We fit motorized immersion liquid dispensers to upright microscopes in inspection laboratories. Each dispenser needs a stand that carries its dispensing unit beside the microscope and leads its gooseneck over the slide.

1. We need 50 stands a year. A small machining and sheet-metal shop makes them in short batches, with simple jigs but no moulds or dies.
2. The dispensing unit is 136 mm wide, 70 mm deep and 90 mm high, and weighs 2.3 kg filled. It stands upright and lifts out without tools. Its underside must be settable from 50 to 150 mm above the table.
3. The drop head and its line weigh 0.2 kg. The head takes four M3 screws, 10 mm apart across and 16 mm apart in height. The centre of that pattern must be settable from 300 to 450 mm above the table, whatever the height of the unit.
4. The microscope is on the left. Its base plate is 10 mm thick, lies on the same table and has two M6 threaded holes, 75 mm apart front to back and 15 mm from its right edge.
5. The slide's centre is 165 mm left of those holes. The head must adjust at least 5 mm each way from there. Its back face must be 60 to 75 mm in front of the midpoint between the holes; the microscope's stage takes up the rest.
6. The gooseneck is 10.5 mm in diameter. It must go on and come off with both ends connected, and must not shift under a 20 N pull along it.
7. All settings are made with hand keys and then hold against a 100 N push in their own direction.
8. A hand pressing on the middle of the unit with 100 N must leave no lasting bend.
9. The stand must stay within 350 mm long, 200 mm deep and 650 mm high, and under 4 kg without the unit.
10. It is used indoors, with spilt immersion oil and water, and is wiped with alcohol.

The designer's answer:

**Where the loads go**

The weights are small: 23 N for the filled unit and 2 N at the drop head. The hard parts are geometry and hands. The head sits far out to the left and must stay where it is put, while someone leans on the unit or knocks a setting.

I first consider a free-standing stand. Loaded, it would weigh about 5.6 kg, or 55 N. At a friction of 0.2 it slides on the table at 11 N. Resisting 100 N by weight alone would take some 50 kg, against a limit of 4 kg. So the stand is screwed to the microscope's plate. A hard push may then slide the two together, but the head stays over the slide.

**One upright, two slides**

Both heights need separate setting, so one upright carries two slides. A plain round post with clamps is the simplest choice, but a slack clamp swings. One degree of swing moves a head 207 mm away by 3.6 mm, so every height change would lose the slide. I take a 60 x 60 mm aluminium profile with two slots in each face, 30 mm apart. Its flat face and side keep each slide square, and both slides share the two front slots.

The unit goes in front of the column and the arm passes above it. The heights then have to stack. With the unit's underside at 150 mm, its top is at 240 mm. The arm's carriage reaches 33 mm below the arm's centre, so the arm can come down to 273 mm. At the top, the carriage's slot nuts meet the cap with the arm's centre at 508 mm. That comes from a 525 mm column standing 21 mm above the table. It is 58 mm more than the brief asks, kept in hand because a column can't be lengthened later.

**The foot that laps over the plate**

The base is milled from 6061-T6 plate, 130 x 102 x 26 mm. Its left 72 mm is relieved 10 mm from below, so it lies on the microscope's plate while the rest stands on the table. Two M6 x 18 screws go down from counterbores and enter the plate by 8.5 mm.

The column stands in a pocket 5 mm deep with 0.3 mm of play a side. Four M6 x 30 screws from below enter its tapped cores by 15.5 mm. The two left-hand counterbores come within 1.5 mm of the relief's step. That wall is thin, but the screw load goes up into 14.5 mm of metal above the heads.

**The arm and its reach**

The arm is a 260 x 25 x 8 mm bar of 6061-T6. Strength hardly matters: 2 N at the head, at most 189 mm from the carriage, gives 0.4 N m, or 0.5 MPa on the upright section. The screws set the thickness. The reach screws' heads are sunk 4.3 mm so that the gooseneck can pass over them, which leaves a 3.7 mm step. A 6 mm bar would leave 1.7 mm.

The reach slot gives 10 mm each way. If the arm merely lay on a flat face, two M4 screws 20 mm apart in a 4.5 mm slot would let it tilt by 0.5/20, or 5 mm at the head. I therefore let it into a channel across the carriage, 0.15 mm wider than the arm. The tilt while slack falls to about 0.5 mm at the head.

The carriage is milled from 6061-T6 bar. Its plate is 8 mm thick and its block brings the arm's front face 38 mm ahead of the column. That is 68 mm in front of the base holes' midpoint, inside the 60 to 75 mm asked, and nearly above the middle of the unit's depth. A lip along the column's right side squares the carriage when it is pressed home with its screws slack.

**What the clamps hold**

An M5 screw at 4 N m pulls about 4/(0.2 x 0.005) = 4 kN. With friction taken as 0.15:

- Carriage, four screws: 16 kN x 0.15 = 2.4 kN.
- Tray, upper two screws alone: 8 kN x 0.15 = 1.2 kN.
- Reach, two M4 at 1.2 N m: 3 kN x 0.15 = 450 N.

The M4 torque must not go higher. The bearing face under each head is 6.5 mm across and rests on only about 6.5 mm² beside the 4.5 mm slot, so 1.5 kN gives some 230 MPa, against a yield of 276 MPa.

**A tray that a hand can lean on**

The tray is one piece of 304 stainless, laser-cut and bent five times: two end lips, a front lip, a tab against the column and an ear round the column's side. A milled tray would waste most of its block. Inside it measures 139 x 75 mm. The 5 mm of spare depth is needed because the screw heads stand 2.75 mm proud of the tab.

The bend at the tab is 56.4 mm wide and carries everything. With the unit pushed against the front lip, it and a 100 N hand give 123 N x 41 mm = 5.0 N m, or 134 MPa in 2 mm sheet, against a yield of about 205 MPa. In 1.5 mm sheet it would be 238 MPa, and the tray would stay bent.

**Holding the gooseneck**

A closed loop has to be threaded over an end, and both ends stay connected. I use three open saddles of 0.8 mm stainless, laid on from the front with one M4 screw each. Each is 10.1 mm high inside, 0.4 mm less than the gooseneck, so tightening the screw presses the gooseneck on the arm. I estimate 18 N of grip per clip, still to be tested.

Bought parts are M5 slot nuts with sprung balls, which stay where they are put in the slots, standard socket screws of stainless steel, and loose shim washers, which the model still lacks. The stand has no wiring of its own.

**Putting it together**

The column goes into the base and is screwed from below; then the base is screwed to the plate. The tray gets its screws and nuts on the bench and slides down the slots from the top. Four more nuts follow, then the carriage. The arm, with its clips already on, goes into the channel. The cap comes last, because it shuts the slots.

A straight driver reaches the tray's upper screws. The lower two lie behind the front lip and need a ball-end key held at a slant.

**Check against the brief**

- Volume and tooling: met. Everything is sawn, milled or laser-cut and bent; the clips need only a mandrel.
- Unit height 50 to 150 mm: met. The tray's floor goes down to 28 mm, and with the arm at 300 mm it can rise to 177 mm.
- Unit lifts out without tools: met. It clears the lips after 18 mm and has at least 27 mm free under the carriage within the settings asked.
- Head height 300 to 450 mm: met, 273 to 508 mm with the unit at its highest.
- Reach 165 mm, 5 mm each way: met, 157 to 177 mm from the holes.
- Head's back face: met, 68 mm.
- Head's screws: met, four M3 threads in the arm, 10 mm apart across and 16 mm in height.
- Microscope's plate: met, the base's two holes are 75 mm apart and 18 mm from the relief's step, which clears the plate's edge by 3 mm.
- Gooseneck fitted with its ends connected: met. The 20 N pull: to be tested.
- Settings made with hand keys: met. Holding 100 N: met by calculation at the stated torques.
- 100 N on the middle of the unit: met, 134 MPa.
- Size: met, 297 x 160 x 554 mm at full reach.
- Mass: met by calculation, about 3.1 kg from the volumes of the pieces.
- Oil, water and alcohol: met by the anodised aluminium and stainless pieces. The screws are stainless too, because blackened steel ones can rust. The slot nuts are zinc-plated steel.

I accept some weak spots. The same hand at the tray's front lip has nearly twice the lever and starts to bend the tray at about 90 N. The unit must come out before the tray's height is changed. The gooseneck partly covers the reach screws' sockets, so reach is set before the clips are tightened. Unscrewed and loaded, the stand tips at about 3 degrees, so the base screws go in before the unit does. On a microscope plate thinner than 10 mm, the base screws would pull the column out of upright: 0.2 mm tilts it by 0.2/72, or about 1.2 mm at a height of 450 mm. Each stand therefore needs two pairs of loose M6 shim washers, 0.1 and 0.2 mm thick, to lay on such a plate round the base screws. They must be added to the parts before release.

design.py (build123d, millimetres) builds the pieces and their assembly, and ends with product, the parts list, where each made piece names the folder of its shop programs. Its other words: bodies: what moves as one, the first standing still; joints: a tree, each at 0 in the pose drawn; holds_by: the pair that keeps a setting, or hand, or load; stops: copies that meet at the end of a range; order: each copy with the way it comes from, and how far; show: about six seconds of the product at work; stands: false if it is held, hung or bolted down; mounted: what a wall, door or bench holds; hosted: borne by the machine named in part_of; part_of: the larger machine; carries: the load of its use; yearly: how many are made in a year; spec: the ratings, loads, sizes and flows of such a product; tools: tool points with their payload.

FILE: design.py
"""Column stand of an a tray for the dispensing unit, and an arm that leads its gooseneck over the slide."""

from math import radians, tan

from build123d import *


# Holes for metric screws
M3, M4, M5, M6 = 3, 4, 5, 6
PITCH = {M3: 0.5, M4: 0.7, M5: 0.8, M6: 1}
CLEARANCE = {M4: 4.5, M5: 5.5, M6: 6.6}
COUNTERBORE_D, COUNTERBORE_DEPTH = 11, 6.5
DRILL_POINT = 140
LEAD_IN = 0.5

# Column: 60 x 60 aluminium profile of the 6 series, two slots of 6.2 in each face
COLUMN_W = 60
COLUMN_L = 525
COLUMN_R = 3
SLOT_PITCH = 30
SLOT_W = 6.2
SLOT_LIP = 2.8
SLOT_ROOM_W = 16
SLOT_FLOOR_W = 6
SLOT_DEPTH = 9.75
SLOT_R = 0.5
PROFILE_WALL = 2.2
CORE_R = 4  # corner of each screw core, toward the middle
CORE_THREAD_L = 18
HOLLOW_W = SLOT_PITCH - (COLUMN_W - SLOT_PITCH - 2 * SLOT_DEPTH)
SLOT_SHOULDER = SLOT_DEPTH - (SLOT_ROOM_W - SLOT_FLOOR_W) / 2
FACE_Y = -COLUMN_W / 2

# Base: its relieved part laps over the microscope's base plate
BASE_L, BASE_W, BASE_T = 130, 102, 26
BASE_RIGHT = 36
BASE_R = 10
BASE_CHAMFER = 2
RELIEF_L, RELIEF_H = 72, 10  # the step keeps a wall of 1.5 to the counterbores
POCKET_PLAY = 0.3
POCKET_DEPTH = 5
POCKET_CORNER_D = 6
POCKET_CORNER_PITCH = (55, 62)
FIXING_X = -40
FIXING_PITCH = 75  # two M6, three steps of a 25 mm grid apart
BASE_LEFT = BASE_RIGHT - BASE_L
POCKET_W = COLUMN_W + 2 * POCKET_PLAY

# Cap
CAP_W, CAP_T = 62, 8
CAP_R = 4
CAP_CHAMFER = 2.5
CAP_COUNTERBORE_D = 11.5
CAP_SINK = 4
PILOT_L, PILOT_H = 34, 2  # cross that enters the profile's hollow
PILOT_PLAY, PILOT_END_R = 0.4, 2

# Arm; its origin is the middle of the reach slot, on the back face
ARM_L, ARM_H = 260, 25
ARM_T = 8
ARM_CORNER_R = 1
ARM_TAIL = 39
REACH = 20
REACH_SCREW_PITCH = 20
REACH_SLOT_W = CLEARANCE[M4]
REACH_SINK_W = 7.5
REACH_SINK_DEPTH = 4.3  # the heads lie 0.3 under the face along which the gooseneck runs
CLIP_COUNT, CLIP_PITCH = 3, 65
CLIP_FROM_TIP = 51
CLIP_DROP = 5.5
HEAD_HOLES_FROM_TIP = 10
HEAD_HOLES_PITCH = (10, 16)
ARM_TIP = ARM_TAIL - ARM_L
REACH_SLOT_L = REACH + REACH_SCREW_PITCH + M4
REACH_SINK_L = REACH + REACH_SCREW_PITCH + REACH_SINK_W  # lengthened to clear both heads over the whole reach
CLIP_HOLES = [(ARM_TIP + CLIP_FROM_TIP + k * CLIP_PITCH, -CLIP_DROP) for k in range(CLIP_COUNT)]

# Carriage; its origin lies on the column's face, midway between the slots
CARRIAGE_W, CARRIAGE_H, CARRIAGE_T = 63.5, 66, 8
CARRIAGE_LEFT = -28
CARRIAGE_SCREW_PITCH = 55
BLOCK_H, BLOCK_T = 40, 38
GUIDE_LIP = 6.5
GUIDE_PLAY = 0.1
CHANNEL_PLAY, CHANNEL_LEAD_IN = 0.15, 0.3
REACH_THREAD_L, REACH_HOLE_L = 12, 15
CARRIAGE_MID = CARRIAGE_LEFT + CARRIAGE_W / 2
CARRIAGE_RIGHT = CARRIAGE_LEFT + CARRIAGE_W
CHANNEL_H = ARM_H + CHANNEL_PLAY
GUIDE_X = COLUMN_W / 2 + GUIDE_PLAY

# Tray for the 136 x 70 housing of the dispensing unit; its origin lies on the column's face, level with the underside
TRAY_T = 2
TRAY_BEND_R = 2
TRAY_INSIDE_L, TRAY_INSIDE_W = 139, 75
TRAY_MID_X = -1.5
LIP_H = 20
END_LIP_L, FRONT_LIP_L = 50, 54
TAB_H = 51
EAR_H, EAR_L = 29, 18
EAR_PLAY = 0.2  # to the column's side
TRAY_CORNER_R = 1  # corners that a hand meets
TRAY_SCREW_Z, TRAY_SCREW_PITCH = 26, 25
TRAY_HOLE_D = 5.3  # fine clearance for M5, which keeps the slack tray within 1.4 degrees of level
TAB_W = COLUMN_W + 2 * (EAR_PLAY - TRAY_BEND_R)
TRAY_BEND = TRAY_BEND_R + TRAY_T
FLOOR_L, FLOOR_W = TRAY_INSIDE_L - 2 * TRAY_BEND_R, TRAY_INSIDE_W - 2 * TRAY_BEND_R
TRAY_MID_Y = -TRAY_T - TRAY_INSIDE_W / 2

# Clip: a one-hole saddle that is laid over the gooseneck and presses it on the arm; its origin is the screw hole, on the arm's face
NECK_D = 10.5  # gooseneck of the dispensing unit
CLIP_T, CLIP_W = 0.8, 11
LOOP_D = 11
LOOP_RISE = 11
CLIP_FOOT = 6.5
CLIP_PINCH = 0.4  # the empty saddle is this much lower than the gooseneck, and presses it with 45 N or more once its screw is tight
CLIP_TOE_GAP = 1.5  # the free end stays off the arm
CLIP_KNEE_R = 0.8
CLIP_CORNER_R = 1
LOOP_R = LOOP_D / 2 + CLIP_T
LOOP_OUT = NECK_D - CLIP_PINCH - LOOP_D / 2
KNEE_OUT = CLIP_T + CLIP_KNEE_R
KNEE_Z = LOOP_RISE - LOOP_R - CLIP_KNEE_R

# Slot nut M5 for the 6 series, with a sprung ball; depths count from the column's face
NUT_L, NUT_W = 17, 10.5
NUT_NECK_W, NUT_BACK_W = 5.9, 6
NUT_TOP, NUT_FLANK, NUT_BACK = 1, 5, 7.5
NUT_HOLE_FROM_END = 6.5
NUT_BALL_D, NUT_BALL_FROM_HOLE = 4.4, 6.5

# Socket screws: head diameter, head height, key, depth of the socket
CAP_HEADS = {M4: (7, 4, 3, 2), M5: (8.5, 5, 4, 2.5), M6: (10, 6, 5, 3.3)}
BUTTON_HEADS = {M4: (7.6, 2.2, 2.5, 1.7), M5: (9.5, 2.75, 3, 2.2), M6: (10.5, 3.3, 4, 2.3)}
BASE_SCREW_L = 18
COLUMN_SCREW_L, CAP_SCREW_L = 30, 16
CARRIAGE_SCREW_L, REACH_SCREW_L, TRAY_SCREW_L, CLIP_SCREW_L = 16, 12, 10, 8

# Settings as it stands, and the travel that is left from there
ARM_Z = 471
TRAY_Z = 174
COLUMN_Z = BASE_T - POCKET_DEPTH
CAP_Z = COLUMN_Z + COLUMN_L
ARM_Y = FACE_Y - BLOCK_T + ARM_T
ARM_UP = CAP_Z - (ARM_Z + CARRIAGE_SCREW_PITCH / 2 + NUT_L - NUT_HOLE_FROM_END)
ARM_TO_TRAY = ARM_Z - CARRIAGE_H / 2 - (TRAY_Z + TAB_H)
TRAY_DOWN = TRAY_Z - BASE_T


def grid(pitch_u, pitch_v, u=0, v=0):
    """The four corners of a hole pattern about (u, v)."""
    return [(u + i * pitch_u / 2, v + j * pitch_v / 2) for j in (-1, 1) for i in (-1, 1)]


CORES = grid(SLOT_PITCH, SLOT_PITCH)
POCKET_CORNERS = grid(*POCKET_CORNER_PITCH)
FIXING_HOLES = [(FIXING_X, side * FIXING_PITCH / 2) for side in (-1, 1)]
CARRIAGE_HOLES = grid(SLOT_PITCH, CARRIAGE_SCREW_PITCH)
REACH_HOLES = [(CARRIAGE_MID + side * REACH_SCREW_PITCH / 2, 0) for side in (-1, 1)]
HEAD_HOLES = grid(*HEAD_HOLES_PITCH, u=ARM_TIP + HEAD_HOLES_FROM_TIP)
TRAY_HOLES = grid(SLOT_PITCH, TRAY_SCREW_PITCH, v=TRAY_SCREW_Z)


def both_sides(half):
    """A closed outline from its right half."""
    return half + [(-u, v) for u, v in reversed(half)]


def base_outline():
    with BuildSketch() as outline:
        with Locations((BASE_RIGHT - BASE_L / 2, 0)):
            RectangleRounded(BASE_L, BASE_W, BASE_R)
    return outline.sketch


def make_base():
    with BuildPart() as base:
        extrude(base_outline(), BASE_T)
        chamfer(base.edges().group_by(Axis.Z)[-1], BASE_CHAMFER)
        # Relief for the microscope's base plate
        with Locations((BASE_LEFT, 0, 0)):
            Box(RELIEF_L, BASE_W, RELIEF_H, align=(Align.MIN, Align.CENTER, Align.MIN), mode=Mode.SUBTRACT)
        # Pocket that locates the column, with its lead-in and corner reliefs
        top = Plane.XY.offset(BASE_T)
        with BuildSketch(top):
            RectangleRounded(POCKET_W, POCKET_W, POCKET_CORNER_D / 2)
        extrude(amount=-POCKET_DEPTH, mode=Mode.SUBTRACT)
        chamfer(base.faces().sort_by(Axis.Z)[-1].inner_wires()[0].edges(), LEAD_IN)
        with Locations(top), Locations(*POCKET_CORNERS):
            Hole(POCKET_CORNER_D / 2, POCKET_DEPTH)
        with Locations(top), Locations(*FIXING_HOLES):
            CounterBoreHole(CLEARANCE[M6] / 2, COUNTERBORE_D / 2, COUNTERBORE_DEPTH)
        # Column screws from below
        with Locations(-Plane.XY), Locations(*CORES):
            CounterBoreHole(CLEARANCE[M6] / 2, COUNTERBORE_D / 2, COUNTERBORE_DEPTH)
    return base.part


def column_section():
    """The extruded section: eight slots, four screw cores and a cross-shaped hollow."""
    face = COLUMN_W / 2
    slot = both_sides([(SLOT_W / 2, face), (SLOT_W / 2, face - SLOT_LIP), (SLOT_ROOM_W / 2, face - SLOT_LIP),
                       (SLOT_ROOM_W / 2, face - SLOT_SHOULDER), (SLOT_FLOOR_W / 2, face - SLOT_DEPTH)])
    # Each arm of the hollow follows the backs of two slots
    neck = (SLOT_PITCH - SLOT_ROOM_W) / 2 - PROFILE_WALL
    shoulder = face - SLOT_SHOULDER - PROFILE_WALL * tan(radians(45 / 2))
    arm = both_sides([(HOLLOW_W / 2, 0), (HOLLOW_W / 2, shoulder - (HOLLOW_W / 2 - neck)), (neck, shoulder), (neck, face - PROFILE_WALL)])
    with BuildSketch() as section:
        RectangleRounded(COLUMN_W, COLUMN_W, COLUMN_R)
        with PolarLocations(0, 4):
            Polygon(*arm, align=None, mode=Mode.SUBTRACT)
            with GridLocations(SLOT_PITCH, 0, 2, 1):
                Polygon(*slot, align=None, mode=Mode.SUBTRACT)
        fillet(section.vertices().sort_by_distance((0, 0, 0))[:4], CORE_R)
        fillet([v for v in section.vertices() if max(abs(v.X), abs(v.Y)) > face - SLOT_R and min(abs(v.X), abs(v.Y)) < face - 2 * COLUMN_R], SLOT_R)
        with Locations(*CORES):
            Circle((M6 - PITCH[M6]) / 2, mode=Mode.SUBTRACT)
    return section.sketch


def make_column():
    with BuildPart() as column:
        extrude(column_section(), COLUMN_L)
        # The cores are tapped M6 at both ends
        with Locations(-Plane.XY, Plane.XY.offset(COLUMN_L)), Locations(*CORES):
            Hole(M6 / 2, CORE_THREAD_L)
    return column.part


def cap_outline():
    with BuildSketch() as outline:
        RectangleRounded(CAP_W, CAP_W, CAP_R)
    return outline.sketch


def pilot_outline():
    with BuildSketch() as outline:
        with PolarLocations(0, 2, angular_range=180):
            RectangleRounded(PILOT_L, HOLLOW_W - 2 * PILOT_PLAY, PILOT_END_R)
        fillet(outline.vertices().sort_by_distance((0, 0, 0))[:4], CORE_R + PILOT_PLAY)
    return outline.sketch


def make_cap():
    with BuildPart() as cap:
        extrude(cap_outline(), CAP_T)
        chamfer(cap.edges().group_by(Axis.Z)[-1], CAP_CHAMFER)
        extrude(pilot_outline(), PILOT_H, dir=(0, 0, -1))
        chamfer(cap.edges().group_by(Axis.Z)[0], LEAD_IN)
        with Locations(Plane.XY.offset(CAP_T)), Locations(*CORES):
            CounterBoreHole(CLEARANCE[M6] / 2, CAP_COUNTERBORE_D / 2, CAP_SINK)
    return cap.part


def make_carriage():
    with BuildPart() as carriage:
        with BuildSketch(Plane.XZ), Locations((CARRIAGE_MID, 0)):
            Rectangle(CARRIAGE_W, CARRIAGE_H)
        extrude(amount=CARRIAGE_T)
        with BuildSketch(Plane.XZ), Locations((CARRIAGE_MID, 0)):
            Rectangle(CARRIAGE_W, BLOCK_H)
        extrude(amount=BLOCK_T)
        # Lip that runs along the column's right side
        with BuildSketch(Plane.XZ), Locations((GUIDE_X, 0)):
            Rectangle(CARRIAGE_RIGHT - GUIDE_X, CARRIAGE_H, align=(Align.MIN, Align.CENTER))
        extrude(amount=-GUIDE_LIP)
        chamfer(carriage.edges().group_by(Axis.Y)[-1].sort_by(Axis.X)[0], LEAD_IN)
        # Channel in which the arm lies flush
        with BuildSketch(Plane.XZ.offset(BLOCK_T)), Locations((CARRIAGE_MID, 0)):
            Rectangle(CARRIAGE_W, CHANNEL_H)
        extrude(amount=-ARM_T, mode=Mode.SUBTRACT)
        chamfer(carriage.edges().group_by(Axis.Y)[0].filter_by(Axis.X).sort_by(Axis.Z)[1:3], CHANNEL_LEAD_IN)
        with Locations(Plane.XZ.offset(CARRIAGE_T)), Locations(*CARRIAGE_HOLES):
            Hole(CLEARANCE[M5] / 2, CARRIAGE_T)
        with Locations(Plane.XZ.offset(BLOCK_T - ARM_T)), Locations(*REACH_HOLES):
            Hole(M4 / 2, REACH_THREAD_L)
            Hole((M4 - PITCH[M4]) / 2, REACH_HOLE_L)
    return carriage.part


def make_arm():
    with BuildPart() as arm:
        with BuildSketch(Plane.XZ):
            with Locations((ARM_TIP, 0)):
                RectangleRounded(ARM_L, ARM_H, ARM_CORNER_R, align=(Align.MIN, Align.CENTER))
            SlotOverall(REACH_SLOT_L, REACH_SLOT_W, mode=Mode.SUBTRACT)
        extrude(amount=ARM_T)
        # Step in the slot, on which the heads of the reach screws bear
        with BuildSketch(Plane.XZ.offset(ARM_T)):
            SlotOverall(REACH_SINK_L, REACH_SINK_W)
        extrude(amount=-REACH_SINK_DEPTH, mode=Mode.SUBTRACT)
        with Locations(Plane.XZ.offset(ARM_T)):
            with Locations(*CLIP_HOLES):
                Hole(M4 / 2, ARM_T)
            # Threads for the drop head of the dispensing unit
            with Locations(*HEAD_HOLES):
                Hole(M3 / 2, ARM_T)
    return arm.part


def flange(root, height, width):
    """A square bend of the tray and its flange. The plane root lies where the bend starts, on the sheet's outer face: x leads outward, y the way it folds."""
    with BuildPart() as wall:
        with BuildSketch(root), Locations((0, TRAY_BEND)):
            Circle(TRAY_BEND)
            Circle(TRAY_BEND_R, mode=Mode.SUBTRACT)
            Rectangle(TRAY_BEND, TRAY_BEND, align=(Align.MIN, Align.MAX), mode=Mode.INTERSECT)
        extrude(amount=width / 2, both=True)
        with BuildSketch(root), Locations((TRAY_BEND_R, TRAY_BEND)):
            Rectangle(TRAY_T, height - TRAY_BEND, align=Align.MIN)
        extrude(amount=width / 2, both=True)
    return wall.part


def root_plane(origin, outward, fold=(0, 0, 1)):
    return Plane(origin, x_dir=outward, z_dir=Vector(outward).cross(Vector(fold)))


def make_tray():
    lips = [flange(root_plane((TRAY_MID_X + side * FLOOR_L / 2, TRAY_MID_Y, 0), (side, 0, 0)), LIP_H, END_LIP_L) for side in (-1, 1)]
    lips.append(flange(root_plane((TRAY_MID_X, TRAY_MID_Y - FLOOR_W / 2, 0), (0, -1, 0)), LIP_H, FRONT_LIP_L))
    tab = flange(root_plane((0, -TRAY_BEND, 0), (0, 1, 0)), TAB_H, TAB_W)
    # The ear folds back round the column's right corner and guides the tray while its screws are slack
    ear = flange(root_plane((TAB_W / 2, -TRAY_T, TAB_H - EAR_H / 2), (1, 0, 0), (0, 1, 0)), EAR_L, EAR_H)
    with BuildPart() as tray:
        with BuildSketch(), Locations((TRAY_MID_X, TRAY_MID_Y)):
            RectangleRounded(FLOOR_L, FLOOR_W, TRAY_CORNER_R)
        extrude(amount=TRAY_T)
        add([*lips, tab, ear])
        # Corners that a hand meets
        across = tray.edges().filter_by(GeomType.LINE).filter_by(lambda e: abs(e.length - TRAY_T) < 0.01)
        lip_corners = across.filter_by_position(Axis.Z, LIP_H - 0.01, LIP_H + 0.01)
        ear_corners = across.group_by(Axis.Y)[-1]
        tab_corner = across.group_by(Axis.Z)[-1].sort_by(Axis.X)[0]
        fillet([*lip_corners, *ear_corners, tab_corner], TRAY_CORNER_R)
        with Locations(Plane.XZ.offset(TRAY_T)), Locations(*TRAY_HOLES):
            Hole(TRAY_HOLE_D / 2, TRAY_T)
    return tray.part


def make_clip():
    with BuildPart() as clip:
        with BuildSketch(Plane.YZ):
            with BuildLine():
                # The face toward the arm and the gooseneck: foot, knee, wall, loop and toe
                foot = Line((0, -CLIP_FOOT), (0, KNEE_Z))
                knee = JernArc(foot @ 1, foot % 1, KNEE_OUT, 90)
                wall = Line(knee @ 1, (-LOOP_OUT, LOOP_RISE - LOOP_D / 2))
                loop = JernArc(wall @ 1, wall % 1, LOOP_D / 2, -180)
                # Round the toe, and back along the outer face
                Polyline(loop @ 1, (-CLIP_TOE_GAP, LOOP_RISE + LOOP_D / 2), (-CLIP_TOE_GAP, LOOP_RISE + LOOP_R), (-LOOP_OUT, LOOP_RISE + LOOP_R))
                loop = JernArc((-LOOP_OUT, LOOP_RISE + LOOP_R), (-1, 0), LOOP_R, 180)
                wall = Line(loop @ 1, (-KNEE_OUT, LOOP_RISE - LOOP_R))
                knee = JernArc(wall @ 1, wall % 1, CLIP_KNEE_R, -90)
                Polyline(knee @ 1, (-CLIP_T, -CLIP_FOOT), foot @ 0)
            make_face()
        extrude(amount=CLIP_W / 2, both=True)
        foot_corners = clip.edges().filter_by(Axis.Y).group_by(Axis.Z)[0]
        toe_corners = clip.edges().filter_by(Axis.Z).group_by(Axis.Z)[-1].group_by(Axis.Y)[-1]
        fillet([*foot_corners, *toe_corners], CLIP_CORNER_R)
        with Locations(Plane.XZ.offset(CLIP_T)):
            Hole(CLEARANCE[M4] / 2, CLIP_T)
    return clip.part


def make_slot_nut():
    with BuildPart() as nut:
        with BuildSketch(Plane.XZ.offset(-(NUT_L - NUT_HOLE_FROM_END))):
            Polygon(*both_sides([(NUT_BACK_W / 2, -NUT_BACK), (NUT_W / 2, -NUT_FLANK), (NUT_W / 2, -SLOT_LIP),
                                 (NUT_NECK_W / 2, -SLOT_LIP), (NUT_NECK_W / 2, -NUT_TOP)]), align=None)
        extrude(amount=NUT_L)
        Hole(M5 / 2, NUT_BACK)
        # The sprung ball is drawn as one with the nut, pressed back by the slot's floor
        with Locations((0, NUT_BALL_FROM_HOLE, NUT_BALL_D / 2 - SLOT_DEPTH)):
            Sphere(NUT_BALL_D / 2)
    return nut.part


def socket_screw(d, length, button=False):
    """ISO 4762 cap screw or ISO 7380 button head screw."""
    head_d, head_h, key, socket = (BUTTON_HEADS if button else CAP_HEADS)[d]
    tip = 0.12 * d
    with BuildPart() as screw:
        with BuildSketch(Plane.XZ):
            with BuildLine():
                Polyline((0, head_h), (0, -length), (d / 2 - tip, -length), (d / 2, tip - length), (d / 2, 0), (head_d / 2, 0))
                if button:
                    rim, crown = (head_d / 2, 0.15 * head_h), (0.65 * key, head_h)
                    RadiusArc(rim, crown, -0.55 * head_d)
                else:
                    rim, crown = (head_d / 2, 0.9 * head_h), (0.45 * head_d, head_h)
                    Line(rim, crown)
                Line((head_d / 2, 0), rim)
                Line(crown, (0, head_h))
            make_face()
        revolve(axis=Axis.Z)
        with BuildSketch(Plane.XY.offset(head_h)):
            RegularPolygon(key / 2, 6, major_radius=False)
        extrude(amount=-socket, mode=Mode.SUBTRACT)
    return screw.part


def make_column_screw():
    return socket_screw(M6, COLUMN_SCREW_L)


def make_base_screw():
    return socket_screw(M6, BASE_SCREW_L)


def make_cap_screw():
    return socket_screw(M6, CAP_SCREW_L, button=True)


def make_carriage_screw():
    return socket_screw(M5, CARRIAGE_SCREW_L)


def make_reach_screw():
    return socket_screw(M4, REACH_SCREW_L)


def make_tray_screw():
    return socket_screw(M5, TRAY_SCREW_L, button=True)


def make_clip_screw():
    return socket_screw(M4, CLIP_SCREW_L, button=True)


def from_front(x, y, z):
    """The place of a screw or nut whose axis points at the viewer."""
    return Location((x, y, z), (90, 0, 0))


def copies(name, count, first=1):
    return [f"{name}-{k}" for k in range(first, first + count)]


if __name__ == "__main__":
    clip, slot_nut = make_clip(), make_slot_nut()
    column_screw, base_screw, cap_screw = make_column_screw(), make_base_screw(), make_cap_screw()
    carriage_screw, tray_screw, clip_screw = make_carriage_screw(), make_tray_screw(), make_clip_screw()
    reach_screw = make_reach_screw()
    assembly = Compound(children=[
        Location((0, 0, 0)) * make_base(),  # Base-1
        Location((0, 0, COLUMN_Z)) * make_column(),  # Column-1
        Location((0, 0, CAP_Z)) * make_cap(),  # Cap-1
        Location((0, FACE_Y, ARM_Z)) * make_carriage(),  # Carriage-1
        Location((CARRIAGE_MID, ARM_Y, ARM_Z)) * make_arm(),  # Arm-1
        Location((0, FACE_Y, TRAY_Z)) * make_tray(),  # Tray-1
        *[Location((CARRIAGE_MID + x, ARM_Y - ARM_T, ARM_Z + z)) * clip for x, z in CLIP_HOLES],  # Clip
        *[from_front(x, FACE_Y, TRAY_Z + z) * slot_nut for x, z in TRAY_HOLES],  # Slot nut
        *[from_front(x, FACE_Y, ARM_Z + z) * slot_nut for x, z in CARRIAGE_HOLES],  # Slot nut
        *[Location((x, y, COUNTERBORE_DEPTH), (180, 0, 0)) * column_screw for x, y in CORES],  # Column screw
        *[Location((x, y, BASE_T - COUNTERBORE_DEPTH)) * base_screw for x, y in FIXING_HOLES],  # Base screw
        *[Location((x, y, CAP_Z + CAP_T - CAP_SINK)) * cap_screw for x, y in CORES],  # Cap screw
        *[from_front(x, FACE_Y - CARRIAGE_T, ARM_Z + z) * carriage_screw for x, z in CARRIAGE_HOLES],  # Carriage screw
        *[from_front(x, ARM_Y - ARM_T + REACH_SINK_DEPTH, ARM_Z + z) * reach_screw for x, z in REACH_HOLES],  # Reach screw
        *[from_front(x, FACE_Y - TRAY_T, TRAY_Z + z) * tray_screw for x, z in TRAY_HOLES],  # Tray screw
        *[from_front(CARRIAGE_MID + x, ARM_Y - ARM_T - CLIP_T, ARM_Z + z) * clip_screw for x, z in CLIP_HOLES],  # Clip screw
    ])

BLACK = "#2c3033 black anodised"
UP, DOWN, FRONT, BACK = [0, 0, 1], [0, 0, -1], [0, -1, 0], [0, 1, 0]
TRAY_NUTS, CARRIAGE_NUTS = copies("Slot nut", 4), copies("Slot nut", 4, first=5)
TIP = [CARRIAGE_MID + ARM_TIP + HEAD_HOLES_FROM_TIP, ARM_Y - ARM_T, ARM_Z]

product = {
    "name": "Column stand for an",
    "yearly": 50,
    "pieces": {
        "Base": {"folder": "base", "material": "aluminium 6061-T6", "finish": BLACK},
        "Column": {"folder": "column", "material": "aluminium 6063-T6", "finish": "aluminium"},  # clear anodised
        "Cap": {"folder": "cap", "material": "aluminium 6061-T6", "finish": BLACK},
        "Carriage": {"folder": "carriage", "material": "aluminium 6061-T6", "finish": BLACK},
        "Arm": {"folder": "arm", "material": "aluminium 6061-T6", "finish": BLACK},
        "Tray": {"folder": "tray", "material": "stainless steel 304", "finish": "polished stainless steel"},
        "Clip": {"folder": "clip", "material": "stainless steel 304", "finish": "stainless steel"},
        "Slot nut": {"bought": "T-slot nut M5 for slot 6, with sprung ball", "material": "steel", "finish": "zinc steel", "grams": 6,
                     "threads": [{"male": False, "d": M5, "pitch": PITCH[M5], "from": [0, 0, -NUT_TOP], "to": [0, 0, -NUT_BACK]}]},
        "Column screw": {"bought": f"ISO4762 M6x{COLUMN_SCREW_L}", "finish": "stainless steel"},
        "Base screw": {"bought": f"ISO4762 M6x{BASE_SCREW_L}", "finish": "stainless steel", "hosted": True},
        "Cap screw": {"bought": f"ISO7380 M6x{CAP_SCREW_L}", "finish": "stainless steel"},
        "Carriage screw": {"bought": f"ISO4762 M5x{CARRIAGE_SCREW_L}", "finish": "stainless steel"},
        "Reach screw": {"bought": f"ISO4762 M4x{REACH_SCREW_L}", "finish": "stainless steel"},
        "Tray screw": {"bought": f"ISO7380 M5x{TRAY_SCREW_L}", "finish": "stainless steel"},
        "Clip screw": {"bought": f"ISO7380 M4x{CLIP_SCREW_L}", "finish": "stainless steel"},
    },
    "bodies": {
        "stand": ["Base-1", "Column-1", "Cap-1"],
        "carriage": ["Carriage-1", *CARRIAGE_NUTS, *copies("Carriage screw", 4), *copies("Reach screw", 2)],
        "arm": ["Arm-1", *copies("Clip", CLIP_COUNT), *copies("Clip screw", CLIP_COUNT)],
        "tray": ["Tray-1", *TRAY_NUTS, *copies("Tray screw", 4)],
    },
    # All three axes are set by hand and clamped by their screws, M5 at 4 N m and M4 at 1.2 N m; pump, valve and board belong to the dispensing unit.
    # The two heights share the slots: each range ends at the other slide as it stands, with the tray empty
    "joints": [
        {"name": "arm height", "type": "slide", "on": "stand", "moves": "carriage", "at": [0, FACE_Y, ARM_Z], "axis": UP,
         "range": [-ARM_TO_TRAY, ARM_UP], "holds_by": ["Carriage-1", "Column-1"]},
        {"name": "arm reach", "type": "slide", "on": "carriage", "moves": "arm", "at": [CARRIAGE_MID, ARM_Y, ARM_Z], "axis": [-1, 0, 0],
         "range": [-REACH / 2, REACH / 2], "holds_by": ["Arm-1", "Carriage-1"]},
        {"name": "tray height", "type": "slide", "on": "stand", "moves": "tray", "at": [0, FACE_Y, TRAY_Z + TRAY_SCREW_Z], "axis": UP,
         "range": [-TRAY_DOWN, ARM_TO_TRAY], "holds_by": ["Tray-1", "Column-1"]},
    ],
    "stops": [
        {"joint": "arm height", "at": ARM_UP, "between": ["Slot nut-7", "Cap-1"]},
        {"joint": "arm height", "at": -ARM_TO_TRAY, "between": ["Carriage-1", "Tray-1"]},
        {"joint": "arm reach", "at": REACH / 2, "between": ["Arm-1", "Reach screw-2"]},
        {"joint": "arm reach", "at": -REACH / 2, "between": ["Arm-1", "Reach screw-1"]},
        {"joint": "tray height", "at": ARM_TO_TRAY, "between": ["Tray-1", "Carriage-1"]},
        {"joint": "tray height", "at": -TRAY_DOWN, "between": ["Tray-1", "Base-1"]},
    ],
    "order": [
        {"put": ["Base-1"]},
        {"put": ["Column-1"], "from": UP, "travel": 20},
        {"put": copies("Column screw", 4), "from": DOWN, "travel": 45},
        {"put": copies("Base screw", 2), "from": UP, "travel": 30},
        # On the bench the screws are held in the tab and the nuts are spun on from behind, so no driver has to pass the front lip
        {"group": "tray", "steps": [
            {"put": ["Tray-1"]},
            {"put": copies("Tray screw", 4), "from": FRONT, "travel": 20},
            {"put": TRAY_NUTS, "from": BACK, "travel": 15},
        ]},
        # A straight driver clamps the upper two, which take the load's pull and hold the tray alone.
        # The lower two are tightened over the lip with a ball-end key, once the height has been set at the microscope.
        {"put": ["@tray"], "from": UP, "travel": CAP_Z - TRAY_Z},
        {"put": CARRIAGE_NUTS[:2], "from": UP, "travel": 120},
        {"put": CARRIAGE_NUTS[2:], "from": UP, "travel": 65},
        {"put": ["Carriage-1"], "from": FRONT, "travel": 20},
        {"put": copies("Carriage screw", 4), "from": FRONT, "travel": 50},
        {"group": "arm", "steps": [
            {"put": ["Arm-1"]},
            {"put": copies("Clip", CLIP_COUNT), "from": FRONT, "travel": 20},
            {"put": copies("Clip screw", CLIP_COUNT), "from": FRONT, "travel": 25},
        ]},
        {"put": ["@arm"], "from": FRONT, "travel": 20},
        {"put": copies("Reach screw", 2), "from": FRONT, "travel": 25},
        {"put": ["Cap-1"], "from": UP, "travel": 15},
        {"put": copies("Cap screw", 4), "from": UP, "travel": 25},
    ],
    "show": [
        {"move": {"tray height": -120}, "seconds": 1.2},
        {"move": {"arm height": -180}, "seconds": 1.4},
        {"move": {"arm reach": REACH / 2}, "seconds": 0.6},
        {"move": {"arm reach": -REACH / 2}, "seconds": 0.8},
        {"move": {"arm height": 30, "arm reach": 0, "tray height": 70}, "seconds": 1.5},
        {"move": {"arm height": 0, "tray height": 0}, "seconds": 0.8},
    ],
    "tools": [{"on": "Arm-1", "at": TIP, "payload_kg": 0.2},
              {"on": "Tray-1", "at": [TRAY_MID_X, FACE_Y + TRAY_MID_Y, TRAY_Z + TRAY_T], "payload_kg": 2.3}],
    "carries": [{"on": ["Tray-1"], "newtons": 23}, {"on": ["Arm-1"], "newtons": 2}],
    # It must be screwed down: loose, it tips at about 3 degrees.
    # It is an accessory and no part of the microscope, whose base plate only takes the two base screws
    "stands": False,
    "mounted": ["Base-1"],
    "part_of": "upright microscope",
    "spec": {"size": [287, 160, 554], "grams": 2900, "loads": [{"on": "Arm-1", "newtons": 2, "way": DOWN, "at": TIP}]},
}
